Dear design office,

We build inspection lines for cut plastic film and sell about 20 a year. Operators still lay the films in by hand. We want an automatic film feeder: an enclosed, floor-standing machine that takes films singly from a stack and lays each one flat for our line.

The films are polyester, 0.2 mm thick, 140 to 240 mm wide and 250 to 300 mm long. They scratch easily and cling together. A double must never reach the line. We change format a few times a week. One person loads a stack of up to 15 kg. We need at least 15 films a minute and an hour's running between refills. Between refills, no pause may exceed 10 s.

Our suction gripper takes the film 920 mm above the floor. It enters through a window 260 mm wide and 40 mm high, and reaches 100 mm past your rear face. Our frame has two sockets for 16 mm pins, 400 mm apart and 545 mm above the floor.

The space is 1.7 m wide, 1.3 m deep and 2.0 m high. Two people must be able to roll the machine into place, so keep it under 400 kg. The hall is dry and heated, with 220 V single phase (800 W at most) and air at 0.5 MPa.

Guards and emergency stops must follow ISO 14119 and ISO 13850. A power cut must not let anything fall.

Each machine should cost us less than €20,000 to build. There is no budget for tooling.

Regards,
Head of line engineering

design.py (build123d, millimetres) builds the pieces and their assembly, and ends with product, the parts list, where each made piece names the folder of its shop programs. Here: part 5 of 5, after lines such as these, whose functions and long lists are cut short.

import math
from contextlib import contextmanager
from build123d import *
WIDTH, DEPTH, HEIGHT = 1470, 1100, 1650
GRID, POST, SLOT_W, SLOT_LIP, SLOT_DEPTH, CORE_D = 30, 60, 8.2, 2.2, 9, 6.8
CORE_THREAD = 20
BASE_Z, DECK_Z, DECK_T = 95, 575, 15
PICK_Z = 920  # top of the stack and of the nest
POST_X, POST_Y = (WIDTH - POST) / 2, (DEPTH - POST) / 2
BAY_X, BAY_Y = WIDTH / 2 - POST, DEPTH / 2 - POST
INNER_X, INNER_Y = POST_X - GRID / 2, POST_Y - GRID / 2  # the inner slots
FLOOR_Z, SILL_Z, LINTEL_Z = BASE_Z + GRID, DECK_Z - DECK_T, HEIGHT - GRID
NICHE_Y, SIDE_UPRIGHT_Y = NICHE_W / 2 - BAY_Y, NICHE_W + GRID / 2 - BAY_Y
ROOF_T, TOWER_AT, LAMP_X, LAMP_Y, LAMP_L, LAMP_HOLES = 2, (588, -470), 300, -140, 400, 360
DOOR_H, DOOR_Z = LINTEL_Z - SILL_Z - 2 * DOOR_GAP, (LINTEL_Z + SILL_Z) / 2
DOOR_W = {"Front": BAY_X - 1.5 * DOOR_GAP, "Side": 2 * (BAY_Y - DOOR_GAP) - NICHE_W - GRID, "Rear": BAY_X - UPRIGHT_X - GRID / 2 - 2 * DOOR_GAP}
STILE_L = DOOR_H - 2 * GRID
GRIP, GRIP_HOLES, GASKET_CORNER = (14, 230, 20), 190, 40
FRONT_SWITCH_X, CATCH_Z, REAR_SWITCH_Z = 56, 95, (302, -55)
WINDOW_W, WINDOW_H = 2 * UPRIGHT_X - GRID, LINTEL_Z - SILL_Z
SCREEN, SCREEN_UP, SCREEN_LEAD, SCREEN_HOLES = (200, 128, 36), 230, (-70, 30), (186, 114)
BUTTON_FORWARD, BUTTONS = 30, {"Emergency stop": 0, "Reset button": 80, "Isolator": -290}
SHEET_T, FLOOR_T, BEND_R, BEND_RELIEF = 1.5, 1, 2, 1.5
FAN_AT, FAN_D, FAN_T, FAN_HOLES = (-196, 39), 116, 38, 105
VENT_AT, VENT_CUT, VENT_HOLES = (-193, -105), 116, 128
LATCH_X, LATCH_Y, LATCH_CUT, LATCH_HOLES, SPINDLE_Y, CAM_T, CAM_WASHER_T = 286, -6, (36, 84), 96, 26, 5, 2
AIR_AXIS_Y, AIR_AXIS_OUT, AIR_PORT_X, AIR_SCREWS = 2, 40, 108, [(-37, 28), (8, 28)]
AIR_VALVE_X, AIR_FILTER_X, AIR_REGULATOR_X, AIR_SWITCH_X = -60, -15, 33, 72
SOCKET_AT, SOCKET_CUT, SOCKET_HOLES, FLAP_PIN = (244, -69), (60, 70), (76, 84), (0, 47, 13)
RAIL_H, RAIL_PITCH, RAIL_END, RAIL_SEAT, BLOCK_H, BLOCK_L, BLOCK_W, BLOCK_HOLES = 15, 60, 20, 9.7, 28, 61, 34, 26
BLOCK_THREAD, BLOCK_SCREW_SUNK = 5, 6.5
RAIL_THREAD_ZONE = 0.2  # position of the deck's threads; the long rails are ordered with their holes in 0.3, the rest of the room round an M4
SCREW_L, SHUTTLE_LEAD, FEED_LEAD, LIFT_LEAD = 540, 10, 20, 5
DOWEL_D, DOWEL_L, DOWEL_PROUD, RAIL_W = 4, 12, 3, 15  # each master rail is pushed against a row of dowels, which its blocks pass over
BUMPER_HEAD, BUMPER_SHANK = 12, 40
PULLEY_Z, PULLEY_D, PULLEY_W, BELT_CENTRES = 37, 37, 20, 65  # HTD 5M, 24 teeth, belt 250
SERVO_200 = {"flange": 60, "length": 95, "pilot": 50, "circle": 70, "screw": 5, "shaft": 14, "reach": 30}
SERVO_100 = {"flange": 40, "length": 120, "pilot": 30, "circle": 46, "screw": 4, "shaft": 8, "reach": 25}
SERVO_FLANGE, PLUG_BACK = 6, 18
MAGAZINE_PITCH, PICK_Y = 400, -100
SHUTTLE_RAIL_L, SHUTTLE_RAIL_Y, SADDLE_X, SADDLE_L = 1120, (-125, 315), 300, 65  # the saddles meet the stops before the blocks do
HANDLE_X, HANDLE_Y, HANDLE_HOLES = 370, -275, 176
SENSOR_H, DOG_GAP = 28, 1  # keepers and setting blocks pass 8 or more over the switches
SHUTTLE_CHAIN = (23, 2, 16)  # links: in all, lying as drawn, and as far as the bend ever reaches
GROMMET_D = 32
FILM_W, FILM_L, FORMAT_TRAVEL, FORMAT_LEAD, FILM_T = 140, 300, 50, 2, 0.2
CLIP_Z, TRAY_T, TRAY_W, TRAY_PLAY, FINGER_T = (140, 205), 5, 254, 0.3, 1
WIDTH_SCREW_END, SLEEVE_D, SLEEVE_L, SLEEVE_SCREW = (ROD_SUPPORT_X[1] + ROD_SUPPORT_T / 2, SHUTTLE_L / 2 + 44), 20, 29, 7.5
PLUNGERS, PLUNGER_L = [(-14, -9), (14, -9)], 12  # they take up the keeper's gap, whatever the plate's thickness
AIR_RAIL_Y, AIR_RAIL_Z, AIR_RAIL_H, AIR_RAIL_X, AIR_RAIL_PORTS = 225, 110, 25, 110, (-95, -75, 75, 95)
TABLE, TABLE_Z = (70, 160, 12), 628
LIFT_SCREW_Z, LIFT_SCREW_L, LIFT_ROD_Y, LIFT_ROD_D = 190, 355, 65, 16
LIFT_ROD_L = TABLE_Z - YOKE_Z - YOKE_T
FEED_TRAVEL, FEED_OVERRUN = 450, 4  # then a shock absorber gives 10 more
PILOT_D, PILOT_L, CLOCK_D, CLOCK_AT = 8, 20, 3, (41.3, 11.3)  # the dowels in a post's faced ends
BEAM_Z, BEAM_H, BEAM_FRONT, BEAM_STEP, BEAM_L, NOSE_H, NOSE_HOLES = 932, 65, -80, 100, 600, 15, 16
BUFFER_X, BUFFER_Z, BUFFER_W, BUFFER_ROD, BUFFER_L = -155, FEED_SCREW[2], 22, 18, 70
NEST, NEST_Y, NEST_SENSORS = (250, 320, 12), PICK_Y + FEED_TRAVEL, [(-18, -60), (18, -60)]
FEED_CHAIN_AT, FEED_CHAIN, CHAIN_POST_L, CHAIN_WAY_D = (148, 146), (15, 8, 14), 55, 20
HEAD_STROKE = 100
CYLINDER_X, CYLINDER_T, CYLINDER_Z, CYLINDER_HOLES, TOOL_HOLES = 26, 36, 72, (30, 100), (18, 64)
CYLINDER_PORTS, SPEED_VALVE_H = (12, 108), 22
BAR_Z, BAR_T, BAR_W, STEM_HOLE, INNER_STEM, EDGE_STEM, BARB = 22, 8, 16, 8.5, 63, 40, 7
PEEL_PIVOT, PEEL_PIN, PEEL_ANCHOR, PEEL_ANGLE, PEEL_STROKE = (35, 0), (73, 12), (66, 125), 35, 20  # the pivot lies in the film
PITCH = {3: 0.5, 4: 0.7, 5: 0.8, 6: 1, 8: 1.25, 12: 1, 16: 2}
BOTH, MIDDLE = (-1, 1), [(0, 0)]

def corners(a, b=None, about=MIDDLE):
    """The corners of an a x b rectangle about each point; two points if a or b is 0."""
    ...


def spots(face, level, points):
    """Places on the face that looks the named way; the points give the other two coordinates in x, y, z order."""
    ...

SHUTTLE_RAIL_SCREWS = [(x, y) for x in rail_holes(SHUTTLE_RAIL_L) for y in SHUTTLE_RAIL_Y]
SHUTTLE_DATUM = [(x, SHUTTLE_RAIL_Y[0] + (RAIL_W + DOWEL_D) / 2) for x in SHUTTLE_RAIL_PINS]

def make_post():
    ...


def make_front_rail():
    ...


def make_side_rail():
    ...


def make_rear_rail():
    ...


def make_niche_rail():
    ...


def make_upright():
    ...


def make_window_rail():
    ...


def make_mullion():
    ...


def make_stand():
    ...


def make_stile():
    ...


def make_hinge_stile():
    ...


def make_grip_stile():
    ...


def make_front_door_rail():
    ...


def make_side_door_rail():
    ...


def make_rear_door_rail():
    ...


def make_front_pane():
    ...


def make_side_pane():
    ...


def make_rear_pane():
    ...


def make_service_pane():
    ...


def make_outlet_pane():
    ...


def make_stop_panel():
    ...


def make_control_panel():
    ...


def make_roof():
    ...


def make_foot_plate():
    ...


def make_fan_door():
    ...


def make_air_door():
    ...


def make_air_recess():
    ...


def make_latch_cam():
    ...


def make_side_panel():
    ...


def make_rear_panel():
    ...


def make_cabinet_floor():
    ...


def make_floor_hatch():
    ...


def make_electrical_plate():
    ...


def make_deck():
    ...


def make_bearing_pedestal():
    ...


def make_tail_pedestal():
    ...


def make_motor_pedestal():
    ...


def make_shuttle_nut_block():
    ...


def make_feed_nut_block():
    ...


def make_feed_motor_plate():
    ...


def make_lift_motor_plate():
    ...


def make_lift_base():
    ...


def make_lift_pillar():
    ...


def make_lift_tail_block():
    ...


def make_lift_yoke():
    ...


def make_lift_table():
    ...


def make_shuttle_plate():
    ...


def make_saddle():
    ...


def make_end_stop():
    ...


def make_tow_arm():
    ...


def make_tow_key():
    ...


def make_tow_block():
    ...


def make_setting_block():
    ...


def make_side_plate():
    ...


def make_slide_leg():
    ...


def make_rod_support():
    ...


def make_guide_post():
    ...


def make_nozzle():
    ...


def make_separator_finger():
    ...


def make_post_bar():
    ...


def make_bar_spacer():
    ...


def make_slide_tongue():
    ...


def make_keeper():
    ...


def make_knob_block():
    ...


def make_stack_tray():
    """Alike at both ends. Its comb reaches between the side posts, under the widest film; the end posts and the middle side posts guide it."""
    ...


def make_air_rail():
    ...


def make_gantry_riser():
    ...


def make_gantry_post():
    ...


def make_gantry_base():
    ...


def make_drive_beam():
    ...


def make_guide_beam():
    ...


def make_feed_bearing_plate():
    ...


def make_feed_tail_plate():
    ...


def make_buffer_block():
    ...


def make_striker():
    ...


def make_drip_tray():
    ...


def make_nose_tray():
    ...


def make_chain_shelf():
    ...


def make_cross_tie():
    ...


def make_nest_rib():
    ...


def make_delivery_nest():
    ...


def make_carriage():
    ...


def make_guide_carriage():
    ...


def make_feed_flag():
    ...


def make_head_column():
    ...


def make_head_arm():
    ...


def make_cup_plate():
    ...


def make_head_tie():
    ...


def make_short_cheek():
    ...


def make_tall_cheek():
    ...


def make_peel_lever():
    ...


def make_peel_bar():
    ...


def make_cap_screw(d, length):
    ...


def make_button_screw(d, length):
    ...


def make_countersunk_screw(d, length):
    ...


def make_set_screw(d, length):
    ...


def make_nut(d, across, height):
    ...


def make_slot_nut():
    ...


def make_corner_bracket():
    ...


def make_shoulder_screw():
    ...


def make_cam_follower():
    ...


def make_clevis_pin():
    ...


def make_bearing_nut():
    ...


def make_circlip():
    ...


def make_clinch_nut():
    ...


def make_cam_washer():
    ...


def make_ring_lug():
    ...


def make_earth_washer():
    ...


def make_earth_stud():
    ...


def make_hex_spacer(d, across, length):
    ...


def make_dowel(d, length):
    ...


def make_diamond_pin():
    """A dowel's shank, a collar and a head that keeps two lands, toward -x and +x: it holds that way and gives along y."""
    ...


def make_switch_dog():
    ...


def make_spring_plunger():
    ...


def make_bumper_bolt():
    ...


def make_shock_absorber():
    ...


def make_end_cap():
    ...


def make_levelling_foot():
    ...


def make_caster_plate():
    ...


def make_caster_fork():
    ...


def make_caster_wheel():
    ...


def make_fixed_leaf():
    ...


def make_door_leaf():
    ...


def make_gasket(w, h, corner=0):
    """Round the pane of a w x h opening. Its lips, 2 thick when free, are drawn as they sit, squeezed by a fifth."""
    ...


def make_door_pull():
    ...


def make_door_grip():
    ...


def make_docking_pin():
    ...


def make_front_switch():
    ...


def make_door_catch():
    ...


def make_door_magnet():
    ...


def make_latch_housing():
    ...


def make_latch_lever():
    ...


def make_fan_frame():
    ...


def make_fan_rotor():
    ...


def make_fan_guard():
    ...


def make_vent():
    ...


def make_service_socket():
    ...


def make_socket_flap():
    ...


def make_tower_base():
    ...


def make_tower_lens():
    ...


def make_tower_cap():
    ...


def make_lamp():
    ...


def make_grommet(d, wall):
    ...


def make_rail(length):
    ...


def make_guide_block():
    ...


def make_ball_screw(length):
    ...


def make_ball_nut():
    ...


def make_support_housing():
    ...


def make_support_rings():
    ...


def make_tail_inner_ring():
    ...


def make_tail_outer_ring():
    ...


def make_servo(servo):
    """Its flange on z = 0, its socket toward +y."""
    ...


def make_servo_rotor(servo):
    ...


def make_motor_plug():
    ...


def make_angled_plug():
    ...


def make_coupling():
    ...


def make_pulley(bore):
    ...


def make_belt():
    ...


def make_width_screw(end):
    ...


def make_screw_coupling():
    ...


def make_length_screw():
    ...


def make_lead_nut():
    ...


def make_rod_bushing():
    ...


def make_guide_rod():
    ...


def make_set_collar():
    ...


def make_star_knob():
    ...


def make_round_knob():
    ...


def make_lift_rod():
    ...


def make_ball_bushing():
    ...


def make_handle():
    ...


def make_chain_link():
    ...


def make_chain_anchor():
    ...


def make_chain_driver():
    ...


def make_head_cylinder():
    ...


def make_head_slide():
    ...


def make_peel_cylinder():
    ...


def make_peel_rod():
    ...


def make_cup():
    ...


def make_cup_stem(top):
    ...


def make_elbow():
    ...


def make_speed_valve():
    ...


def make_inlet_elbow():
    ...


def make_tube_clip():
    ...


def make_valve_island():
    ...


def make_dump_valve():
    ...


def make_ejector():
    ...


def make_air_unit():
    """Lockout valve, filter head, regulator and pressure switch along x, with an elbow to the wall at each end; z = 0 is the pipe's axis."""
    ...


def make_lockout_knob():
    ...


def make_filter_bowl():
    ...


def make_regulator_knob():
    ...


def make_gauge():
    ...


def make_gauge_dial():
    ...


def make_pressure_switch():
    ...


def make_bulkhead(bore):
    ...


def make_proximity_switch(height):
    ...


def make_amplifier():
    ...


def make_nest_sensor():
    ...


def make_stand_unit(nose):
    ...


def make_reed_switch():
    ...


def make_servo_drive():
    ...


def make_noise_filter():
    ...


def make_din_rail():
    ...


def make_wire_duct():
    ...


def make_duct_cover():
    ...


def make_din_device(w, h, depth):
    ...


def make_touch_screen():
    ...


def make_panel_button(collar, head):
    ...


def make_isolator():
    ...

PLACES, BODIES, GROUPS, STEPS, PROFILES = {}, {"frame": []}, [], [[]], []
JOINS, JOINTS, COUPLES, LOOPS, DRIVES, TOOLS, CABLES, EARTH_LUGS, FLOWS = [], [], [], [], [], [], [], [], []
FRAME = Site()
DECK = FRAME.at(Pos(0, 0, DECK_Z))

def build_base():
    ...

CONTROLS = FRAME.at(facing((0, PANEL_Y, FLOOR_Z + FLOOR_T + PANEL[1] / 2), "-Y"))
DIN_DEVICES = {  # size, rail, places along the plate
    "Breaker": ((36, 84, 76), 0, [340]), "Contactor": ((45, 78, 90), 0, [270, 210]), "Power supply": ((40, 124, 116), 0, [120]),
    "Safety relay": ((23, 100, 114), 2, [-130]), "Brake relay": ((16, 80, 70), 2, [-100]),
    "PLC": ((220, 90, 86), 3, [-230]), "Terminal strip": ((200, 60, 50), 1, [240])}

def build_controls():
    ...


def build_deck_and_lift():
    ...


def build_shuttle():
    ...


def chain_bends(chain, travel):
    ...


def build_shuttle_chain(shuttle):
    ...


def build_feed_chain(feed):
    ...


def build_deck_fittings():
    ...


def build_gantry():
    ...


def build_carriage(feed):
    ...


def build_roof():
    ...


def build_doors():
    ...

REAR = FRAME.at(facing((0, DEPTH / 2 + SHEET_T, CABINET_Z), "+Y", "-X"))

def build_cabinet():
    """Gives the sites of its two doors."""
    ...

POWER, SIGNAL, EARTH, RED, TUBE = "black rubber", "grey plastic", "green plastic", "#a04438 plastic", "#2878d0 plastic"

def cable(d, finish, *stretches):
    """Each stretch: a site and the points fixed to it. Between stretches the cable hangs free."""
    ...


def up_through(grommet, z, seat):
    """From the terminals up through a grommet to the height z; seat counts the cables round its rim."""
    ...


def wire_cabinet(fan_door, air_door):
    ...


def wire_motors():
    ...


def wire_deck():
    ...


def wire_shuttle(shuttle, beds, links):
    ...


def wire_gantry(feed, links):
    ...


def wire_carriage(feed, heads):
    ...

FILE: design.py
def wire_guard():
    top, (x, y) = HEIGHT - 8, (BAY_X - 9, BAY_Y - 9)

    def up_post(seat):
        u, v = x - 4 * (seat % 3), y - 4 * (seat // 3)
        return [*up_through("roof", DECK_Z + 20, seat), (u, v, DECK_Z + 70)], u, v

    run, u, v = up_post(0)
    cable(6, POWER, (FRAME, *run, (u, v, top - 30), (u, TOWER_AT[1], top - 30), (*TOWER_AT, top - 30), (*TOWER_AT, HEIGHT)))
    run, u, v = up_post(1)
    cable(4, POWER, (FRAME, *run, (u, v, top), (u, LAMP_Y, top), (LAMP_X + LAMP_L / 2, LAMP_Y, top)))
    cable(4, SIGNAL, (FRAME, *[(s * u, LAMP_Y, z) for s in BOTH for u, z in ((LAMP_X - LAMP_L / 2, top), (70, top), (40, LINTEL_Z - 5))[::-s]]))
    run, u, v = up_post(2)
    front, low = 5.5 - INNER_Y, LINTEL_Z - 90
    cable(4, POWER, (FRAME, *run, (u, v, top), (u, 42 - BAY_Y, top), (130, 42 - BAY_Y, top), (FRONT_SWITCH_X + 30, 14 - BAY_Y, LINTEL_Z - 30), (FRONT_SWITCH_X, 14 - BAY_Y, LINTEL_Z - 30), (FRONT_SWITCH_X, front + 8.5, LINTEL_Z - 30)))
    cable(4, SIGNAL, (FRAME, (18 - FRONT_SWITCH_X, front, low + 25), (FRONT_SWITCH_X - 18, front, low + 25)))
    catches = [(s * (INNER_X - 14), BAY_Y - 20, CATCH_Z, (-s, 0)) for s in BOTH]
    catches += [(s * (BAY_X - 20), INNER_Y - 14, z, (0, -1)) for s, z in ((-1, CATCH_Z), *((1, z) for z in REAR_SWITCH_Z))]
    for seat, (cx, cy, z, (i, j)) in enumerate(catches, 3):
        (run, u, v), beside = up_post(seat), (cx + 12 * i, cy + 12 * j)
        onward = [(u, v, DOOR_Z + z - 90), (*beside, DOOR_Z + z - 40)] if cx > 0 else [(u, v, LINTEL_Z - seat), (*beside, LINTEL_Z - seat)]
        cable(4, POWER, (FRAME, *run, *onward, (*beside, DOOR_Z + z), (cx, cy, DOOR_Z + z)))  # six cores: the coil and two contacts
    y = NICHE_Y - BUTTON_FORWARD
    for seat, (s, d, up, out) in enumerate(((1, 5, SCREEN_UP + SCREEN_LEAD[0], 3), (1, 4, BUTTONS["Reset button"], 24), *((s, 4, BUTTONS["Emergency stop"], 32) for s in (1, -1))), 3):
        run, x = up_through("left niche" if s < 0 else "right niche", DECK_Z + 16, seat), s * (POST_X - out)
        cable(d, SIGNAL, (FRAME, *run, (x, y - 32, DECK_Z + 30), (x, y - 32, DOOR_Z + up), (x, y - 10, DOOR_Z + up)))


def build():
    build_base()
    build_controls()
    build_deck_and_lift()
    shuttle, beds = build_shuttle()
    links = build_shuttle_chain(shuttle)
    build_deck_fittings()
    feed = build_gantry()
    heads = build_carriage(feed)
    feed_links = build_feed_chain(feed)
    build_roof()
    build_doors()
    wire_cabinet(*build_cabinet())
    wire_motors()
    wire_deck()
    wire_shuttle(shuttle, beds, links)
    wire_gantry(feed, feed_links)
    wire_carriage(feed, heads)
    wire_guard()


def copies(piece, shape):
    return [place * shape for place in PLACES[piece]]


def run_with_chain(axis, name, chain, sense, stations, seconds):
    """An axis' move in steps, with the chain links that roll through the bend; the last links follow."""
    def pose(travel):
        bends = zip(chain_bends(chain, 0), chain_bends(chain, sense * travel)[:chain[2]])
        return {axis: travel, **{f"{name} {n}": round(b - a, 2) for n, (a, b) in enumerate(bends) if n}}

    return [{"move": pose(travel), "seconds": seconds, "steady": True} for travel in stations]


# ---------------------------------------------------------------- Parts list

def made(material, finish, *names):
    return {name: {"folder": name.lower().replace(" ", "_"), "material": material, "finish": finish} for name in names}


def bought(name, finish, material, grams, *threads, **more):
    return {"bought": name, "finish": finish, "material": material, "grams": grams, **({"threads": sum(threads, [])} if threads else {}), **more}


def thread(face, level, points, d, depth, pitch=None, male=False):
    return [{"male": male, "d": d, "pitch": pitch or PITCH[d], "from": list(p.position), "to": list((p * Pos(0, 0, -depth)).position)} for p in spots(face, level, points)]


ALUMINIUM, WHITE, BLACK, GREY = "anodised aluminium", "#e8e7e3 paint", "black plastic", "light grey plastic"
MADE = {
    **made("aluminium 6063-T6", ALUMINIUM, "Post", "Front rail", "Rear rail", "Side rail", "Niche rail", "Upright", "Window rail", "Mullion", "Stand", "Stile", "Hinge stile", "Grip stile",
           "Front door rail", "Side door rail", "Rear door rail", "Gantry riser", "Gantry post", "Air rail", "Chain shelf"),  # slotted profile comes anodised; its cut ends stay bare
    **made("aluminium 6061-T6", ALUMINIUM, "Deck", "Shuttle plate", "Bearing pedestal", "Tail pedestal", "Motor pedestal", "Shuttle nut block", "Feed nut block",
           "Feed motor plate", "Lift motor plate", "Lift base", "Lift pillar", "Lift tail block", "Lift yoke", "Lift table", "Saddle", "Tow key", "Tow block",
           "Setting block", "Nozzle", "Post bar", "Drive beam", "Guide beam", "Feed bearing plate", "Feed tail plate", "Cross tie", "Nest rib", "Delivery nest",
           "Buffer block", "Striker", "Carriage", "Guide carriage", "Head column", "Head arm", "Cup plate", "Head tie", "Short cheek", "Tall cheek", "Peel lever", "Peel bar"),
    **made("aluminium 6061-T6", "black anodised aluminium", "End stop", "Slide leg", "Keeper"),
    **made("aluminium 6061-T6", "nickel", "Side plate"),
    **made("aluminium 5052-H32", ALUMINIUM, "Stack tray", "Drip tray", "Nose tray", "Roof"),
    **made("stainless steel 304", "stainless steel", "Guide post", "Latch cam"),
    **made("rubber EPDM", "black rubber", "Separator finger"),
    **made("mild steel S235", "zinc steel", "Foot plate", "Feed flag"),
    **made("mild steel S235", "blackened steel", "Gantry base"),
    **made("alloy steel 42CrMo4", "blackened steel", "Tow arm"),
    **made("steel DC01", WHITE, "Fan door", "Air door", "Air recess", "Side panel", "Rear panel", "Control panel", "Stop panel"),
    **made("galvanised steel DX51D", "zinc steel", "Cabinet floor", "Floor hatch", "Electrical plate"),
    **made("acetal (POM)", BLACK, "Slide tongue"),
    **made("acetal (POM)", "white plastic", "Rod support", "Bar spacer", "Knob block"),
    **made("PC", "clear", "Front pane", "Side pane", "Rear pane", "Service pane", "Outlet pane"),
}
MADE["Delivery nest"]["threads"] = thread("+Z", NEST[2], NEST_SENSORS, 12, NEST[2])

AXIS_SERVO = "AC servo motor 200 W 220 V, 0.64 N m, 3000 rpm, 17-bit absolute encoder"
LIFT_SERVO = "AC servo motor 100 W 220 V, 0.32 N m, 3000 rpm, absolute encoder, 24 V brake"
SUPPORT, CHAIN = "support unit FK12, angular-contact bearing pair 7001", "cable chain 17 x 20, pitch 34, R55, with end brackets"
HEAD_CYLINDER, PEEL_CYLINDER = "guided air cylinder, bore 20, stroke 100, ball bushings, cushioned", "air cylinder, bore 10, stroke 20, throttled, with clevis and two reed switches"
HINGE, LATCH, CASTER = "butt hinge 64 x 60 for slot 8", "quarter-turn lever latch with detent and key lock", "swivel caster, wheel 65, 150 kg"
FAN, SOCKET, GAUGE = "fan 120 x 38, 24 V 5 W", "service socket with flap, RJ45, brass inserts", "pressure gauge 43, 1 MPa, R1/8"
AIR_UNIT, TOWER, LIFT_GUIDE = "air unit G1/4: lockout valve, 5 um filter, regulator", "signal tower 40, three LED modules, 24 V 3 W", "linear ball bushing LMF16L with hardened shaft"
WIDTH_SCREW, LENGTH_SCREW = "lead screw Tr10x2, left and right hand, with two nuts", "lead screw Tr10x2 with collar and nut"
WIDTH_GUIDE = "four linear ball bushings LM10UU on a hardened shaft 10 x 325"
NUT_THREADS = thread("+Z", 36, MIDDLE, 12, 9, male=True)
BLOCK_THREADS = thread("+Z", BLOCK_H, corners(BLOCK_HOLES), 4, BLOCK_THREAD)
PORT, PANEL_THREAD, BUTTON_THREAD = thread("+Z", 0, MIDDLE, 5, 4, male=True), thread("+Z", 0, MIDDLE, 16, 12, 1.5, True), thread("+Z", 0, MIDDLE, 22, 16, 1, True)
BOUGHT = {
    "Slot nut": bought("slot nut M6 with spring ball, slot 8", "zinc steel", "steel", 8, thread("+Z", -SLOT_LIP, MIDDLE, 6, 8 - SLOT_LIP)),
    "Corner bracket": bought("corner bracket 28 x 28, die cast", "aluminium", "aluminium", 20),
    "End cap": bought("profile end cap 60 x 60 with ribbed pegs", BLACK, "PA6", 9),
    "Levelling foot": bought("levelling foot M16 x 100, pad 80", "chrome", "steel", 520, thread("+Z", 125, MIDDLE, 16, 90, male=True)),
    "Foot nut": {"bought": "ISO4032 M16"}, "Nut M4": {"bought": "ISO4032 M4"}, "Nut M6": {"bought": "ISO4032 M6"}, "Earth stud": {"bought": "STUD M6x16"},
    "Countersunk screw M6x12": {"bought": "ISO10642 M6x12", "finish": "stainless steel"}, "Thin nut M8": {"bought": "ISO4035 M8"}, "Lock nut": {"bought": "ISO4035 M12x1"},
    "Clevis pin": bought("centre-grooved pin ISO 8742 4 x 14", "steel", "steel", 1.4), "Clinch nut": {"bought": "CLINCH M4"},
    "Bearing nut": bought("bearing lock nut RN12 with its locking screw", "blackened steel", "steel", 15, thread("+Z", 8, MIDDLE, 12, 8)),
    "Circlip": bought("circlip DIN 471 10 x 1", "blackened steel", "spring steel", 0.4), "Cam washer": bought("heavy washer DIN 7349, 5.3", "zinc steel", "steel", 2.4),
    "Ring lug": bought("angled ring terminal 6 with serrated washer, 2.5 mm2", "nickel", "copper", 3), "Earth washer": bought("heavy washer DIN 7349, 6.4", "zinc steel", "steel", 4.6),
    "Tail inner ring": {"bought": "BEARING 6000"}, "Tail outer ring": {"bought": "BEARING 6000"},
    "Dowel": {"bought": "ISO2338 4x12"}, "Pilot dowel": {"bought": "ISO2338 8x20"}, "Clocking dowel": {"bought": "ISO2338 3x12"},
    "Diamond pin": bought("diamond locating pin with collar, hardened, shank 4 m6 x 6, collar 7 x 1.8, head 3.98 x 6", "steel", "steel", 1.5),
    "Shock absorber": bought("self-compensating shock absorber M12 x 1, stroke 10, 9 J", "blackened steel", "steel", 40, thread("+Z", BUFFER_L, MIDDLE, 12, BUFFER_L - BUFFER_ROD, male=True)),
    "Chain post": bought("hexagon spacer M4 x 55", "stainless steel", "stainless steel", 18, thread("+Z", 0, MIDDLE, 4, 10, male=True), thread("+Z", CHAIN_POST_L, MIDDLE, 4, 14)),
    "Button nut": bought("ring nut M22 x 1", GREY, "PA6", 3, thread("+Z", 6, MIDDLE, 22, 6, 1)),
    "Panel nut": bought("lock nut M16 x 1.5", "nickel", "brass", 6, thread("+Z", 5, MIDDLE, 16, 5, 1.5)),
    "Shoulder screw": bought("shoulder screw ISO 7379 6 x 10, M5", "blackened steel", "steel", 6, thread("+Z", 0, MIDDLE, 5, 8, male=True)),
    "Cam follower": bought("miniature cam follower 6, stud M3, with thrust washer", "steel", "steel", 2, thread("+Z", 0, MIDDLE, 3, 6, male=True)),
    "Hex spacer": bought("hexagon spacer M6 x 110", "stainless steel", "stainless steel", 72, thread("+Z", 0, MIDDLE, 6, 10, male=True), thread("+Z", AIR_RAIL_Z, MIDDLE, 6, 14)),
    "Switch dog": bought("stop pin M6, head 18", "blackened steel", "steel", 30, thread("+Z", 0, MIDDLE, 6, 10, male=True)),
    "Bumper bolt": bought("stopper bolt M8 x 40 with urethane cap 14 x 10", "blackened steel", "steel", 18, thread("+Z", 0, MIDDLE, 8, BUMPER_SHANK, male=True)),
    "Caster plate": bought(CASTER, "blackened steel", "steel", 130), "Caster fork": bought(CASTER, "blackened steel", "steel", 170), "Caster wheel": bought(CASTER, BLACK, "PA6", 150),
    "Fixed leaf": bought(HINGE, "stainless steel", "stainless steel", 75), "Door leaf": bought(HINGE, "stainless steel", "stainless steel", 65),
    **{f"{kind} gasket": bought(f"glazing gasket for 5 mm in slot 8, {metres} m", "black rubber", "rubber EPDM", 45 * metres)
       for kind, metres in (("Front", 3.3), ("Side", 3.6), ("Rear", 2.7), ("Outlet", 3.1))},
    "Door pull": bought("flush pull 44 x 106", BLACK, "ABS", 25), "Door grip": bought("grip strip 14 x 230, M4", ALUMINIUM, "aluminium", 130, thread("-Z", 0, corners(0, GRIP_HOLES), 4, 12)),
    "Docking pin": bought("locating pin 16 with cone, stud M6", "stainless steel", "stainless steel", 60, thread("+Z", 0, MIDDLE, 6, 10, male=True)),
    "Front switch": bought("coded safety switch with 30 N catch and 200 N locking magnet, two channels, 24 V 3 W", "#3c566e plastic", "PBT", 110),
    "Door catch": bought("magnetic catch 30 N with 200 N locking coil and coded safety contacts, 24 V 3 W", GREY, "PBT", 90),
    "Service switch": bought("magnetic catch 15 N with 200 N locking coil and coded safety contacts, 24 V 3 W", BLACK, "PBT", 90),
    "Door magnet": bought("coded magnet for slot 8", GREY, "PBT", 25),
    "Latch housing": bought(LATCH, "chrome", "zinc", 190, thread("-Z", 0, corners(0, LATCH_HOLES), 4, 6)),
    "Latch lever": bought(LATCH, BLACK, "zinc", 130, thread("-Z", -POST - CAM_T, MIDDLE, 5, 12)),
    "Fan frame": bought(FAN, "black paint", "aluminium", 220, thread("+Z", 0, corners(FAN_HOLES), 4, FAN_T)), "Fan rotor": bought(FAN, BLACK, "PBT", 90),
    "Fan guard": bought("wire finger guard 120", "chrome", "steel", 40),
    "Vent": bought("louvred inlet filter 140, brass inserts", "white plastic", "ABS", 120, thread("-Z", 0, corners(VENT_HOLES), 4, 7)),
    "Service socket": bought(SOCKET, "#8f8b78 plastic", "PC", 140, thread("-Z", 0, corners(*SOCKET_HOLES), 4, 7)), "Socket flap": bought(SOCKET, "#9d9984 plastic", "PC", 40),
    "Tower base": bought(TOWER, "white plastic", "PC", 70, PANEL_THREAD), "Tower cap": bought(TOWER, "white plastic", "PC", 8),
    "Green lamp": bought(TOWER, "#10a060 plastic", "PC", 30), "Amber lamp": bought(TOWER, "#e8a410 plastic", "PC", 30), "Red lamp": bought(TOWER, "#c01824 plastic", "PC", 30),
    "Lamp": bought("LED bar lamp 400, 24 V 6 W", "white plastic", "aluminium", 280, thread("+Z", 0, corners(LAMP_HOLES, 0), 4, 9)),
    "Deck grommet": bought("grommet 32 x 15", "black rubber", "rubber", 7), "Recess grommet": bought("grommet 22 x 1.5", "black rubber", "rubber", 2),
    "Shuttle rail": bought("linear guide HGR15 x 1120 with HGH15CA blocks", "steel", "steel", 1620), "Shuttle block": bought("linear guide HGR15 x 1120 with HGH15CA blocks", "steel", "steel", 180, BLOCK_THREADS),
    "Feed rail": bought("linear guide HGR15 x 600 with HGH15CA blocks", "steel", "steel", 870), "Feed block": bought("linear guide HGR15 x 600 with HGH15CA blocks", "steel", "steel", 180, BLOCK_THREADS),
    **{f"{axis} {part}": bought(name, "steel", "steel", *more) for axis, name, grams in
       (("Shuttle", "ball screw 16 x 10, 540 long", 830), ("Feed", "ball screw 16 x 20, 540 long", 830), ("Lift", "ball screw 16 x 5, 355 long", 560))
       for part, more in (("screw", (grams, NUT_THREADS)), ("nut", (220,)))},
    "Support housing": bought(SUPPORT, "blackened steel", "steel", 200), "Support rings": bought(SUPPORT, "steel", "steel", 55),
    "Axis servo": bought(AXIS_SERVO, "black paint", "aluminium", 750, thread("+Y", 42, [(0, PLUG_BACK - SERVO_200["length"])], 23, 12, 1, True)), "Axis servo rotor": bought(AXIS_SERVO, "steel", "steel", 220),
    "Lift servo": bought(LIFT_SERVO, "black paint", "aluminium", 620, thread("+Y", 32, [(0, PLUG_BACK - SERVO_100["length"])], 23, 12, 1, True)), "Lift servo rotor": bought(LIFT_SERVO, "steel", "steel", 110),
    "Motor plug": bought("keyed hybrid plug M23, straight", "nickel", "zinc", 130, thread("-Z", 0, MIDDLE, 23, 13, 1)),
    "Angled plug": bought("keyed hybrid plug M23, angled", "nickel", "zinc", 110, thread("-Z", 0, MIDDLE, 23, 13, 1)),
    "Coupling": bought("disc coupling 32, bores 10 and 14", "aluminium", "aluminium", 65, thread("+X", 16, [(0, 8)], 4, 11), thread("+Y", 16, [(0, 30)], 4, 9)),
    **{f"Pulley bore {bore}": bought(f"pulley HTD 5M, 24 teeth, bore {bore}", "aluminium", "aluminium", 50, thread("+X", 16, [(0, PULLEY_W / 2)], 4, 16 - bore / 2)) for bore in (8, 10, 14)},
    "Belt": bought("toothed belt HTD 250-5M-15", "black rubber", "rubber", 14),
    "Short width screw": bought(WIDTH_SCREW, "steel", "steel", 195), "Long width screw": bought(WIDTH_SCREW, "steel", "steel", 245), "Width nut": bought(WIDTH_SCREW, "bronze", "bronze", 45),
    "Screw coupling": bought("rigid coupling 20 x 29, bore 10", "zinc steel", "steel", 52, thread("+X", SLEEVE_D / 2, corners(0, 2 * SLEEVE_SCREW), 4, 5)),
    "Spring plunger": bought("spring plunger M5 x 12, acetal ball, 20 N", "stainless steel", "stainless steel", 1, thread("+Z", 0, MIDDLE, 5, PLUNGER_L, male=True)),
    "Length screw": bought(LENGTH_SCREW, "steel", "steel", 65), "Length nut": bought(LENGTH_SCREW, "bronze", "bronze", 45),
    "Guide rod": bought(WIDTH_GUIDE, "chrome", "steel", 195), "Rod bushing": bought(WIDTH_GUIDE, "steel", "steel", 30),
    "Set collar": bought("set collar 10", "blackened steel", "steel", 34, thread("+X", 13, MIDDLE, 4, 8)),
    "Star knob": bought("star knob 60, steel hub, bore 10", BLACK, "PA6", 55, thread("+X", 11, [(0, 25)], 4, 6)),
    "Round knob": bought("hand knob 54, steel hub, bore 10", BLACK, "PA6", 55, thread("+X", 12, [(0, 8)], 4, 7)),
    "Lift rod": bought(LIFT_GUIDE, "chrome", "steel", 590, thread("-Z", 0, MIDDLE, 8, CORE_THREAD), thread("+Z", LIFT_ROD_L, MIDDLE, 8, CORE_THREAD)), "Ball bushing": bought(LIFT_GUIDE, "steel", "steel", 190),
    "Handle": bought("bridge handle 200, M8 inserts", "#d8480f plastic", "PA6", 150, thread("-Z", 0, corners(0, HANDLE_HOLES), 8, 18)),
    "Chain link": bought(CHAIN, BLACK, "PA6", 8), "Chain anchor": bought(CHAIN, BLACK, "PA6", 10), "Chain driver": bought(CHAIN, BLACK, "PA6", 10),
    "Head cylinder": bought(HEAD_CYLINDER, "aluminium", "aluminium", 800, thread("+X", CYLINDER_T / 2, [(0, z) for z in CYLINDER_PORTS], 5, 6)),
    "Head slide": bought(HEAD_CYLINDER, "steel", "steel", 450, thread("-Z", -16, corners(*TOOL_HOLES), 5, 10)),
    "Peel cylinder": bought(PEEL_CYLINDER, "stainless steel", "stainless steel", 28), "Peel rod": bought(PEEL_CYLINDER, "steel", "steel", 18),
    "Cup": bought("film suction cup 20, 10 N at -60 kPa", "black rubber", "silicone", 1),
    **{piece: bought(f"cup stem M8 x {top - 12} with barb, 2 mm of spring travel", "nickel", "brass", grams, thread("+Z", top, MIDDLE, 8, top - 12, male=True))
       for piece, top, grams in (("Cup stem", INNER_STEM, 20), ("Edge cup stem", EDGE_STEM, 12))},
    "Elbow": bought("push-in elbow M5, tube 4", BLACK, "PBT", 4, PORT), "Speed valve": bought("meter-out valve with pilot check, M5, twin banjo and pilot for tube 4", BLACK, "PBT", 9, PORT),
    "Inlet elbow": bought("push-in elbow M8, tube 6", BLACK, "PBT", 9, thread("+Z", 0, MIDDLE, 8, 5, male=True)), "Tube clip": bought("self-adhesive tube clip 4", BLACK, "PA6", 1),
    "Valve island": bought("valve island, four 5/2 valves, 24 V 0.4 W each", GREY, "aluminium", 320), "Dump valve": bought("dump valve 3/2, 24 V 2 W", BLACK, "aluminium", 160),
    "Ejector": bought("vacuum ejector with normally closed supply and release valves, non-return valve on its vacuum side, filter, vacuum switch and two twin outlets, 24 V 2 W", GREY, "PBT", 110),
    "Air unit": bought(AIR_UNIT, "white paint", "aluminium", 620, thread("-Z", -AIR_AXIS_OUT, AIR_SCREWS, 5, 7), thread("+Z", 20, [(AIR_REGULATOR_X, -12)], 10, 8, 0.9), thread("+Y", 14, [(AIR_SWITCH_X, 0)], 10, 7, 0.9)),
    "Lockout knob": bought(AIR_UNIT, "#c01424 plastic", "POM", 25), "Filter bowl": bought(AIR_UNIT, GREY, "PC", 35), "Regulator knob": bought(AIR_UNIT, "grey plastic", "POM", 20),
    "Gauge": bought(GAUGE, "black paint", "steel", 60, thread("+Z", 0, MIDDLE, 10, 7, 0.9, True)), "Gauge dial": bought(GAUGE, "white paint", "aluminium", 5),
    "Pressure switch": bought("pressure switch R1/8, 24 V", GREY, "PBT", 50, thread("+Z", 0, MIDDLE, 10, 6, 0.9, True)),
    "Mains gland": bought("cable gland M16 with strain relief", BLACK, "PA6", 9, PANEL_THREAD), "Air inlet": bought("bulkhead push-in union, tube 8", "nickel", "brass", 35, PANEL_THREAD),
    "Proximity switch": bought("inductive proximity switch, 5 mm on all metals, 24 V", BLACK, "PBT", 20), "Empty sensor": bought("photoelectric sensor with swivelling lens, 24 V", BLACK, "PBT", 20),
    "Shuttle switch": bought("shielded inductive proximity switch, 2 mm, steel only, 24 V", BLACK, "PBT", 20), "Reed switch": bought("cylinder switch with its clip, 24 V", BLACK, "PBT", 3),
    "Delivery sensor": bought("photoelectric sensor M12, 24 V", "nickel", "brass", 25, thread("+Z", 0, MIDDLE, 12, 42, male=True)),
    "Double sheet sensor": bought("capacitive double-sheet sensor M12, 24 V", "nickel", "brass", 25, thread("+Z", 0, MIDDLE, 12, 42, male=True)),
    "Ioniser": bought("ionising nozzle, 24 V 2 W", GREY, "ABS", 80), "Stack sensor": bought("laser stack-top sensor, 24 V", BLACK, "PBT", 50),
    "Servo drive": bought("servo drive 220 V, 1.6 A, 5.8 A peak, with safe torque off", "dark grey plastic", "PC", 800), "Noise filter": bought("mains filter 250 V 10 A", "zinc steel", "steel", 300),
    "DIN rail": bought("top-hat rail 35 x 7.5 x 280", "zinc steel", "steel", 95),
    "Wire duct": bought("slotted wiring duct 40 x 60 x 1020", "grey plastic", "PVC", 290), "Duct cover": bought("wiring duct cover 40 x 1020", "grey plastic", "PVC", 95),
    "Link socket": bought("panel socket 22, 12 poles, for handshake and stop circuit", "nickel", "brass", 45, BUTTON_THREAD),
    "Dock switch": bought("coded safety sensor 22, two channels, 24 V", "yellow plastic", "PBT", 40, BUTTON_THREAD),
    "Breaker": bought("earth-leakage circuit breaker, 2 poles, 10 A, 30 mA", GREY, "PA6", 220), "Contactor": bought("contactor 9 A, coil 24 V 3 W", GREY, "PA6", 350),
    "Power supply": bought("power supply 220 V to 24 V 5 A", "aluminium", "aluminium", 600), "Safety relay": bought("two-channel safety relay with off-delayed contacts, 24 V", "yellow plastic", "PA6", 200),
    "Brake relay": bought("relay 24 V 6 A with socket", GREY, "PA6", 60), "PLC": bought("PLC, 32 inputs, 32 outputs, three pulse axes, 24 V", "dark grey plastic", "PC", 900),
    "Terminal strip": bought("terminal strip with earth terminals and 24 V fuses", "grey plastic", "PA6", 350),
    "Touch screen": bought("touch screen 7 inch in a surface housing with brass inserts, 24 V 8 W", GREY, "PC", 600, thread("-Z", 0, corners(*SCREEN_HOLES), 4, 8)),
    "Emergency stop": bought("emergency stop button 22, two break contacts", "red plastic", "PA6", 60, BUTTON_THREAD), "Reset button": bought("push button 22", "blue plastic", "PA6", 35, BUTTON_THREAD),
    "Isolator": bought("lockable main switch with enclosed terminals, 2 poles, 250 V 16 A", "red plastic", "PA6", 130, BUTTON_THREAD),
}
STANDARDS = {"Cap": "ISO4762", "Button": "ISO7380", "Countersunk": "ISO10642", "Set": "ISO4026"}


if __name__ == "__main__":
    build()
    assembly = Compound(children=[
        *copies("Post", make_post()),  # Post
        *copies("Front rail", make_front_rail()),  # Front rail
        *copies("Side rail", make_side_rail()),  # Side rail
        *copies("Foot plate", make_foot_plate()),  # Foot plate
        *copies("Cabinet floor", make_cabinet_floor()),  # Cabinet floor
        *copies("Floor hatch", make_floor_hatch()),  # Floor hatch
        *copies("Rear rail", make_rear_rail()),  # Rear rail
        *copies("Niche rail", make_niche_rail()),  # Niche rail
        *copies("Mullion", make_mullion()),  # Mullion
        *copies("Electrical plate", make_electrical_plate()),  # Electrical plate
        *copies("Deck", make_deck()),  # Deck
        *copies("Lift base", make_lift_base()),  # Lift base
        *copies("Lift yoke", make_lift_yoke()),  # Lift yoke
        *copies("Lift motor plate", make_lift_motor_plate()),  # Lift motor plate
        *copies("Lift pillar", make_lift_pillar()),  # Lift pillar
        *copies("Lift tail block", make_lift_tail_block()),  # Lift tail block
        *copies("Lift table", make_lift_table()),  # Lift table
        *copies("End stop", make_end_stop()),  # End stop

        *copies("Shuttle nut block", make_shuttle_nut_block()),  # Shuttle nut block
        *copies("Bearing pedestal", make_bearing_pedestal()),  # Bearing pedestal
        *copies("Tail pedestal", make_tail_pedestal()),  # Tail pedestal
        *copies("Motor pedestal", make_motor_pedestal()),  # Motor pedestal
        *copies("Saddle", make_saddle()),  # Saddle
        *copies("Shuttle plate", make_shuttle_plate()),  # Shuttle plate
        *copies("Tow arm", make_tow_arm()),  # Tow arm
        *copies("Tow key", make_tow_key()),  # Tow key
        *copies("Setting block", make_setting_block()),  # Setting block
        *copies("Rod support", make_rod_support()),  # Rod support
        *copies("Slide leg", make_slide_leg()),  # Slide leg
        *copies("Keeper", make_keeper()),  # Keeper
        *copies("Knob block", make_knob_block()),  # Knob block
        *copies("Slide tongue", make_slide_tongue()),  # Slide tongue
        *copies("Bar spacer", make_bar_spacer()),  # Bar spacer
        *copies("Post bar", make_post_bar()),  # Post bar
        *copies("Guide post", make_guide_post()),  # Guide post
        *copies("Side plate", make_side_plate()),  # Side plate
        *copies("Nozzle", make_nozzle()),  # Nozzle
        *copies("Air rail", make_air_rail()),  # Air rail
        *copies("Stack tray", make_stack_tray()),  # Stack tray
        *copies("Separator finger", make_separator_finger()),  # Separator finger
        *copies("Tow block", make_tow_block()),  # Tow block
        *copies("Stand", make_stand()),  # Stand
        *copies("Gantry riser", make_gantry_riser()),  # Gantry riser
        *copies("Gantry base", make_gantry_base()),  # Gantry base
        *copies("Gantry post", make_gantry_post()),  # Gantry post
        *copies("Drive beam", make_drive_beam()),  # Drive beam
        *copies("Guide beam", make_guide_beam()),  # Guide beam
        *copies("Cross tie", make_cross_tie()),  # Cross tie
        *copies("Nest rib", make_nest_rib()),  # Nest rib
        *copies("Delivery nest", make_delivery_nest()),  # Delivery nest
        *copies("Drip tray", make_drip_tray()),  # Drip tray
        *copies("Nose tray", make_nose_tray()),  # Nose tray
        *copies("Chain shelf", make_chain_shelf()),  # Chain shelf
        *copies("Feed nut block", make_feed_nut_block()),  # Feed nut block
        *copies("Feed bearing plate", make_feed_bearing_plate()),  # Feed bearing plate
        *copies("Feed tail plate", make_feed_tail_plate()),  # Feed tail plate
        *copies("Buffer block", make_buffer_block()),  # Buffer block
        *copies("Feed motor plate", make_feed_motor_plate()),  # Feed motor plate
        *copies("Carriage", make_carriage()),  # Carriage
        *copies("Guide carriage", make_guide_carriage()),  # Guide carriage
        *copies("Striker", make_striker()),  # Striker
        *copies("Head column", make_head_column()),  # Head column
        *copies("Head arm", make_head_arm()),  # Head arm
        *copies("Cup plate", make_cup_plate()),  # Cup plate
        *copies("Tall cheek", make_tall_cheek()),  # Tall cheek
        *copies("Short cheek", make_short_cheek()),  # Short cheek
        *copies("Peel lever", make_peel_lever()),  # Peel lever
        *copies("Peel bar", make_peel_bar()),  # Peel bar
        *copies("Head tie", make_head_tie()),  # Head tie
        *copies("Feed flag", make_feed_flag()),  # Feed flag
        *copies("Outlet pane", make_outlet_pane()),  # Outlet pane
        *copies("Window rail", make_window_rail()),  # Window rail
        *copies("Upright", make_upright()),  # Upright
        *copies("Stop panel", make_stop_panel()),  # Stop panel
        *copies("Control panel", make_control_panel()),  # Control panel
        *copies("Roof", make_roof()),  # Roof
        *copies("Front pane", make_front_pane()),  # Front pane
        *copies("Hinge stile", make_hinge_stile()),  # Hinge stile
        *copies("Grip stile", make_grip_stile()),  # Grip stile
        *copies("Stile", make_stile()),  # Stile
        *copies("Front door rail", make_front_door_rail()),  # Front door rail
        *copies("Side pane", make_side_pane()),  # Side pane
        *copies("Side door rail", make_side_door_rail()),  # Side door rail
        *copies("Rear pane", make_rear_pane()),  # Rear pane
        *copies("Rear door rail", make_rear_door_rail()),  # Rear door rail
        *copies("Service pane", make_service_pane()),  # Service pane
        *copies("Fan door", make_fan_door()),  # Fan door
        *copies("Latch cam", make_latch_cam()),  # Latch cam
        *copies("Air door", make_air_door()),  # Air door
        *copies("Air recess", make_air_recess()),  # Air recess
        *copies("Side panel", make_side_panel()),  # Side panel
        *copies("Rear panel", make_rear_panel()),  # Rear panel
        *copies("Corner bracket", make_corner_bracket()),  # Corner bracket
        *copies("Slot nut", make_slot_nut()),  # Slot nut
        *copies("End cap", make_end_cap()),  # End cap
        *copies("Levelling foot", make_levelling_foot()),  # Levelling foot
        *copies("Foot nut", make_nut(16, 24, 14.8)),  # Foot nut
        *copies("Caster plate", make_caster_plate()),  # Caster plate
        *copies("Caster fork", make_caster_fork()),  # Caster fork
        *copies("Caster wheel", make_caster_wheel()),  # Caster wheel
        *copies("Clinch nut", make_clinch_nut()),  # Clinch nut
        *copies("Earth stud", make_earth_stud()),  # Earth stud
        *copies("Ring lug", make_ring_lug()),  # Ring lug
        *copies("Nut M6", make_nut(6, 10, 5.2)),  # Nut M6
        *copies("DIN rail", make_din_rail()),  # DIN rail
        *copies("Servo drive", make_servo_drive()),  # Servo drive
        *copies("Noise filter", make_noise_filter()),  # Noise filter
        *copies("Breaker", make_din_device(*DIN_DEVICES["Breaker"][0])),  # Breaker
        *copies("Contactor", make_din_device(*DIN_DEVICES["Contactor"][0])),  # Contactor
        *copies("Power supply", make_din_device(*DIN_DEVICES["Power supply"][0])),  # Power supply
        *copies("Safety relay", make_din_device(*DIN_DEVICES["Safety relay"][0])),  # Safety relay
        *copies("Brake relay", make_din_device(*DIN_DEVICES["Brake relay"][0])),  # Brake relay
        *copies("PLC", make_din_device(*DIN_DEVICES["PLC"][0])),  # PLC
        *copies("Terminal strip", make_din_device(*DIN_DEVICES["Terminal strip"][0])),  # Terminal strip
        *copies("Wire duct", make_wire_duct()),  # Wire duct
        *copies("Duct cover", make_duct_cover()),  # Duct cover
        *copies("Support housing", make_support_housing()),  # Support housing
        *copies("Support rings", make_support_rings()),  # Support rings
        *copies("Lift nut", make_ball_nut()),  # Lift nut
        *copies("Lift screw", make_ball_screw(LIFT_SCREW_L)),  # Lift screw
        *copies("Lift rod", make_lift_rod()),  # Lift rod
        *copies("Ball bushing", make_ball_bushing()),  # Ball bushing
        *copies("Bearing nut", make_bearing_nut()),  # Bearing nut
        *copies("Lift servo", make_servo(SERVO_100)),  # Lift servo
        *copies("Lift servo rotor", make_servo_rotor(SERVO_100)),  # Lift servo rotor
        *copies("Angled plug", make_angled_plug()),  # Angled plug
        *copies("Pulley bore 10", make_pulley(10)),  # Pulley bore 10
        *copies("Pulley bore 8", make_pulley(8)),  # Pulley bore 8
        *copies("Belt", make_belt()),  # Belt
        *copies("Proximity switch", make_proximity_switch(31)),  # Proximity switch
        *copies("Tail outer ring", make_tail_outer_ring()),  # Tail outer ring
        *copies("Tail inner ring", make_tail_inner_ring()),  # Tail inner ring
        *copies("Circlip", make_circlip()),  # Circlip
        *copies("Dowel", make_dowel(DOWEL_D, DOWEL_L)),  # Dowel
        *copies("Diamond pin", make_diamond_pin()),  # Diamond pin
        *copies("Pilot dowel", make_dowel(PILOT_D, PILOT_L)),  # Pilot dowel
        *copies("Clocking dowel", make_dowel(CLOCK_D, DOWEL_L)),  # Clocking dowel
        *copies("Deck grommet", make_grommet(GROMMET_D, DECK_T)),  # Deck grommet
        *copies("Shuttle rail", make_rail(SHUTTLE_RAIL_L)),  # Shuttle rail
        *copies("Shuttle block", make_guide_block()),  # Shuttle block
        *copies("Bumper bolt", make_bumper_bolt()),  # Bumper bolt
        *copies("Thin nut M8", make_nut(8, 13, 4)),  # Thin nut M8
        *copies("Shuttle nut", make_ball_nut()),  # Shuttle nut
        *copies("Shuttle screw", make_ball_screw(SCREW_L)),  # Shuttle screw
        *copies("Coupling", make_coupling()),  # Coupling
        *copies("Axis servo", make_servo(SERVO_200)),  # Axis servo
        *copies("Axis servo rotor", make_servo_rotor(SERVO_200)),  # Axis servo rotor
        *copies("Switch dog", make_switch_dog()),  # Switch dog
        *copies("Shuttle switch", make_proximity_switch(SENSOR_H)),  # Shuttle switch
        *copies("Screw coupling", make_screw_coupling()),  # Screw coupling
        *copies("Short width screw", make_width_screw(WIDTH_SCREW_END[0])),  # Short width screw
        *copies("Long width screw", make_width_screw(WIDTH_SCREW_END[1])),  # Long width screw
        *copies("Set collar", make_set_collar()),  # Set collar
        *copies("Guide rod", make_guide_rod()),  # Guide rod
        *copies("Width nut", make_lead_nut()),  # Width nut
        *copies("Rod bushing", make_rod_bushing()),  # Rod bushing
        *copies("Star knob", make_star_knob()),  # Star knob
        *copies("Handle", make_handle()),  # Handle
        *copies("Length nut", make_lead_nut()),  # Length nut
        *copies("Spring plunger", make_spring_plunger()),  # Spring plunger
        *copies("Length screw", make_length_screw()),  # Length screw
        *copies("Round knob", make_round_knob()),  # Round knob
        *copies("Elbow", make_elbow()),  # Elbow
        *copies("Inlet elbow", make_inlet_elbow()),  # Inlet elbow
        *copies("Tube clip", make_tube_clip()),  # Tube clip
        *copies("Hex spacer", make_hex_spacer(6, 10, AIR_RAIL_Z)),  # Hex spacer
        *copies("Empty sensor", make_amplifier()),  # Empty sensor
        *copies("Chain anchor", make_chain_anchor()),  # Chain anchor
        *copies("Chain link", make_chain_link()),  # Chain link
        *copies("Chain driver", make_chain_driver()),  # Chain driver
        *copies("Chain post", make_hex_spacer(4, 7, CHAIN_POST_L)),  # Chain post
        *copies("Ioniser", make_stand_unit(40)),  # Ioniser
        *copies("Stack sensor", make_stand_unit(4)),  # Stack sensor
        *copies("Valve island", make_valve_island()),  # Valve island
        *copies("Dump valve", make_dump_valve()),  # Dump valve
        *copies("Delivery sensor", make_nest_sensor()),  # Delivery sensor
        *copies("Double sheet sensor", make_nest_sensor()),  # Double sheet sensor
        *copies("Lock nut", make_nut(12, 18, 6)),  # Lock nut
        *copies("Feed rail", make_rail(BEAM_L)),  # Feed rail
        *copies("Feed block", make_guide_block()),  # Feed block
        *copies("Feed nut", make_ball_nut()),  # Feed nut
        *copies("Feed screw", make_ball_screw(SCREW_L)),  # Feed screw
        *copies("Shock absorber", make_shock_absorber()),  # Shock absorber
        *copies("Motor plug", make_motor_plug()),  # Motor plug
        *copies("Pulley bore 14", make_pulley(14)),  # Pulley bore 14
        *copies("Ejector", make_ejector()),  # Ejector
        *copies("Head cylinder", make_head_cylinder()),  # Head cylinder
        *copies("Head slide", make_head_slide()),  # Head slide
        *copies("Cup stem", make_cup_stem(INNER_STEM)),  # Cup stem
        *copies("Cup", make_cup()),  # Cup
        *copies("Cam follower", make_cam_follower()),  # Cam follower
        *copies("Edge cup stem", make_cup_stem(EDGE_STEM)),  # Edge cup stem
        *copies("Peel cylinder", make_peel_cylinder()),  # Peel cylinder
        *copies("Peel rod", make_peel_rod()),  # Peel rod
        *copies("Shoulder screw", make_shoulder_screw()),  # Shoulder screw
        *copies("Clevis pin", make_clevis_pin()),  # Clevis pin
        *copies("Speed valve", make_speed_valve()),  # Speed valve
        *copies("Reed switch", make_reed_switch()),  # Reed switch
        *copies("Outlet gasket", make_gasket(WINDOW_W, WINDOW_H - 2 * GRID)),  # Outlet gasket
        *copies("Touch screen", make_touch_screen()),  # Touch screen
        *copies("Emergency stop", make_panel_button(44, 40)),  # Emergency stop
        *copies("Button nut", make_nut(22, 27, 6)),  # Button nut
        *copies("Reset button", make_panel_button(30, 22)),  # Reset button
        *copies("Lamp", make_lamp()),  # Lamp
        *copies("Tower base", make_tower_base()),  # Tower base
        *copies("Panel nut", make_nut(16, 20, 5)),  # Panel nut
        *copies("Green lamp", make_tower_lens()),  # Green lamp
        *copies("Amber lamp", make_tower_lens()),  # Amber lamp
        *copies("Red lamp", make_tower_lens()),  # Red lamp
        *copies("Tower cap", make_tower_cap()),  # Tower cap
        *copies("Front switch", make_front_switch()),  # Front switch
        *copies("Front gasket", make_gasket(DOOR_W["Front"] - 2 * GRID, STILE_L)),  # Front gasket
        *copies("Door magnet", make_door_magnet()),  # Door magnet
        *copies("Door grip", make_door_grip()),  # Door grip
        *copies("Door pull", make_door_pull()),  # Door pull
        *copies("Nut M4", make_nut(4, 7, 3.2)),  # Nut M4
        *copies("Fixed leaf", make_fixed_leaf()),  # Fixed leaf
        *copies("Door leaf", make_door_leaf()),  # Door leaf
        *copies("Door catch", make_door_catch()),  # Door catch
        *copies("Side gasket", make_gasket(DOOR_W["Side"] - 2 * GRID, STILE_L, GASKET_CORNER)),  # Side gasket
        *copies("Rear gasket", make_gasket(DOOR_W["Rear"] - 2 * GRID, STILE_L)),  # Rear gasket
        *copies("Service switch", make_door_catch()),  # Service switch
        *copies("Fan frame", make_fan_frame()),  # Fan frame
        *copies("Fan rotor", make_fan_rotor()),  # Fan rotor
        *copies("Fan guard", make_fan_guard()),  # Fan guard
        *copies("Vent", make_vent()),  # Vent
        *copies("Latch housing", make_latch_housing()),  # Latch housing
        *copies("Latch lever", make_latch_lever()),  # Latch lever
        *copies("Cam washer", make_cam_washer()),  # Cam washer
        *copies("Earth washer", make_earth_washer()),  # Earth washer
        *copies("Recess grommet", make_grommet(22, SHEET_T)),  # Recess grommet
        *copies("Air unit", make_air_unit()),  # Air unit
        *copies("Lockout knob", make_lockout_knob()),  # Lockout knob
        *copies("Filter bowl", make_filter_bowl()),  # Filter bowl
        *copies("Regulator knob", make_regulator_knob()),  # Regulator knob
        *copies("Gauge", make_gauge()),  # Gauge
        *copies("Gauge dial", make_gauge_dial()),  # Gauge dial
        *copies("Pressure switch", make_pressure_switch()),  # Pressure switch
        *copies("Service socket", make_service_socket()),  # Service socket
        *copies("Socket flap", make_socket_flap()),  # Socket flap
        *copies("Isolator", make_isolator()),  # Isolator
        *copies("Link socket", make_panel_button(30, 22)),  # Link socket
        *copies("Dock switch", make_panel_button(30, 22)),  # Dock switch
        *copies("Docking pin", make_docking_pin()),  # Docking pin
        *copies("Mains gland", make_bulkhead(9)),  # Mains gland
        *copies("Air inlet", make_bulkhead(8)),  # Air inlet
        *copies("Button screw M4x6", make_button_screw(4, 6)),  # Button screw M4x6
        *copies("Button screw M4x10", make_button_screw(4, 10)),  # Button screw M4x10
        *copies("Button screw M4x12", make_button_screw(4, 12)),  # Button screw M4x12
        *copies("Button screw M4x30", make_button_screw(4, 30)),  # Button screw M4x30
        *copies("Button screw M5x8", make_button_screw(5, 8)),  # Button screw M5x8
        *copies("Button screw M5x12", make_button_screw(5, 12)),  # Button screw M5x12
        *copies("Button screw M5x20", make_button_screw(5, 20)),  # Button screw M5x20
        *copies("Button screw M6x8", make_button_screw(6, 8)),  # Button screw M6x8
        *copies("Button screw M6x10", make_button_screw(6, 10)),  # Button screw M6x10
        *copies("Button screw M6x12", make_button_screw(6, 12)),  # Button screw M6x12
        *copies("Cap screw M3x10", make_cap_screw(3, 10)),  # Cap screw M3x10
        *copies("Cap screw M4x10", make_cap_screw(4, 10)),  # Cap screw M4x10
        *copies("Cap screw M4x12", make_cap_screw(4, 12)),  # Cap screw M4x12
        *copies("Cap screw M4x16", make_cap_screw(4, 16)),  # Cap screw M4x16
        *copies("Cap screw M4x20", make_cap_screw(4, 20)),  # Cap screw M4x20
        *copies("Cap screw M4x30", make_cap_screw(4, 30)),  # Cap screw M4x30
        *copies("Cap screw M4x55", make_cap_screw(4, 55)),  # Cap screw M4x55
        *copies("Cap screw M5x12", make_cap_screw(5, 12)),  # Cap screw M5x12
        *copies("Cap screw M5x16", make_cap_screw(5, 16)),  # Cap screw M5x16
        *copies("Cap screw M5x20", make_cap_screw(5, 20)),  # Cap screw M5x20
        *copies("Cap screw M5x25", make_cap_screw(5, 25)),  # Cap screw M5x25
        *copies("Cap screw M5x40", make_cap_screw(5, 40)),  # Cap screw M5x40
        *copies("Cap screw M5x50", make_cap_screw(5, 50)),  # Cap screw M5x50
        *copies("Cap screw M5x65", make_cap_screw(5, 65)),  # Cap screw M5x65
        *copies("Cap screw M5x80", make_cap_screw(5, 80)),  # Cap screw M5x80
        *copies("Cap screw M6x12", make_cap_screw(6, 12)),  # Cap screw M6x12
        *copies("Cap screw M6x16", make_cap_screw(6, 16)),  # Cap screw M6x16
        *copies("Cap screw M6x18", make_cap_screw(6, 18)),  # Cap screw M6x18
        *copies("Cap screw M6x20", make_cap_screw(6, 20)),  # Cap screw M6x20
        *copies("Cap screw M6x25", make_cap_screw(6, 25)),  # Cap screw M6x25
        *copies("Cap screw M6x30", make_cap_screw(6, 30)),  # Cap screw M6x30
        *copies("Cap screw M6x35", make_cap_screw(6, 35)),  # Cap screw M6x35
        *copies("Cap screw M6x40", make_cap_screw(6, 40)),  # Cap screw M6x40
        *copies("Cap screw M6x120", make_cap_screw(6, 120)),  # Cap screw M6x120
        *copies("Cap screw M8x20", make_cap_screw(8, 20)),  # Cap screw M8x20
        *copies("Cap screw M8x25", make_cap_screw(8, 25)),  # Cap screw M8x25
        *copies("Cap screw M8x30", make_cap_screw(8, 30)),  # Cap screw M8x30
        *copies("Cap screw M8x35", make_cap_screw(8, 35)),  # Cap screw M8x35
        *copies("Cap screw M8x70", make_cap_screw(8, 70)),  # Cap screw M8x70
        *copies("Countersunk screw M6x12", make_countersunk_screw(6, 12)),  # Countersunk screw M6x12
        *copies("Set screw M4x6", make_set_screw(4, 6)),  # Set screw M4x6
        *copies("Set screw M4x8", make_set_screw(4, 8)),  # Set screw M4x8
        *copies("Set screw M8x8", make_set_screw(8, 8)),  # Set screw M8x8
    ])
    screws = {name: {"bought": f"{STANDARDS[name.split()[0]]} {name.split()[-1]}"} for name in PLACES if name not in MADE and name not in BOUGHT}
    last_film = PICK_Z - FILM_T - TRAY_T - TABLE[2] - TABLE_Z
    product = {
        "name": "Automatic film feeder",
        "yearly": 20,
        "pieces": {**MADE, **BOUGHT, **screws},
        "bodies": BODIES,
        "joins": JOINS,  # screws on whatever moves, and all set screws, go in with thread locker; air plugs with thread sealant
        "joints": JOINTS,  # the shuttle runs only with lift down and heads up, the lift only at a station, the heads only at the feed's two ends
        "loops": LOOPS,
        "couples": COUPLES,
        "followers": [{"joint": f"tray {n}", "between": [f"Stack tray-{n}", "Lift table-1"], "toward": -1} for n in (1, 2)],
        "drives": DRIVES,
        "tools": TOOLS,
        # 220 V AC, 3.6 A, 3 x 1.5 mm2: gland, isolator, 10 A earth-leakage breaker, filter; from there to the 24 V supply, and through both contactors in series to the three servo drives.
        # Earth: from the strip to filter, supply, each drive, frame, deck, plate, the five panels and both cabinet doors; from each drive to its motor by the cable's fourth core.
        # Drives 1, 2, 3 (1.6 A, 5.8 A peak): shuttle, feed and lift motor, each by one hybrid cable (4 x 0.75 mm2 and the encoder's pairs) and an M23 plug.
        # 24 V DC, 5 A supply, 3.9 A used, fused at the strip: PLC 0.5, safety relay and contactors 0.4, door locks 0.9, screen 0.35, lamps 0.5, fan 0.2, tower 0.1,
        #   valves and ejectors 0.45, ioniser and sensors 0.2, lift brake 0.3 (by its own pair, through the safety relay and the PLC's brake relay in series).
        # PLC inputs, by the strip: eight axis switches, stack top, two low-stack sensors (through the chain), delivery, double sheet, the nest's vacuum and the link socket's handshake;
        #   cylinder and vacuum switches by the carriage's valve island and its multicore. PLC outputs: both valve islands, ejectors, ioniser, tower, door locks, handshake.
        # Both emergency stops, the door switches, the dock switch and the next machine's stop (link socket), two channels in series, and the reset button go to the safety relay.
        #   It has the drives brake at once; after 0.3 s it opens their safe-torque-off inputs and drops the lift brake, both contactors and the dump valve.
        #   The glazed doors stay locked until all axes stand; the cabinet doors open with a key only.
        # Air, 0.5 MPa: inlet, air unit, dump valve, deck island; from there ioniser, each magazine's nozzles (0.43 MPa at the jets), the nest's ejector, and the carriage's island for cylinders and ejectors.
        #   Each line to a head cylinder goes on to the pilot of the check at its other port: the fed side opens the exhaust, and with the air dumped both checks hold the heads.
        #   The ejectors' non-return valves keep the vacuum in the cups when current or air fails; in normal running the release valves let the film go.
        # A double is parted on the nest: its vacuum keeps the lower film while the heads peel off the upper one and hold it for the next delivery.
        "cables": CABLES,
        "order": [{**group, "steps": [step for step in group["steps"] if step["put"]]} for group in GROUPS] + STEPS[0],
        "show": [
            {"move": {"lift": last_film}, "seconds": 1.5},
            {"move": {"heads": HEAD_STROKE}, "seconds": 0.4},
            {"move": {"peel 1": PEEL_ANGLE, "peel 2": PEEL_ANGLE}, "seconds": 0.3},
            {"move": {"heads": 0}, "seconds": 0.4},
            {"move": {"peel 1": 0, "peel 2": 0}, "seconds": 0.2},
            *run_with_chain("feed", "feed chain", FEED_CHAIN, -1, range(10, FEED_TRAVEL + 1, 10), 0.02),
            {"move": {"heads": HEAD_STROKE}, "seconds": 0.3},
            {"move": {"heads": 0}, "seconds": 0.3},
            *run_with_chain("feed", "feed chain", FEED_CHAIN, -1, range(FEED_TRAVEL - 10, -1, -10), 0.02),
            {"move": {"lift": 0}, "seconds": 1.5},
            *run_with_chain("shuttle", "chain", SHUTTLE_CHAIN, 1, range(10, MAGAZINE_PITCH + 1, 10), 0.04),
            {"move": {"lift": last_film}, "seconds": 1.5},
        ],
        "tolerances": {"Deck": {"general": "ISO 2768-mK", "datums": [[0, 0, DECK_T], *[[*SHUTTLE_DATUM[k], DECK_T - DOWEL_D] for k in (0, -1)]],
                                "features": [{"at": [x, y, DECK_T / 2], "position": RAIL_THREAD_ZONE} for x, y in SHUTTLE_RAIL_SCREWS]}},
        "carries": [{"on": ["Stack tray-1"], "newtons": 150}],
        "spec": {"size": [WIDTH, DEPTH, 1810], "grams": 295000, "volts": 220, "watts": 800, "flows": FLOWS},
    }
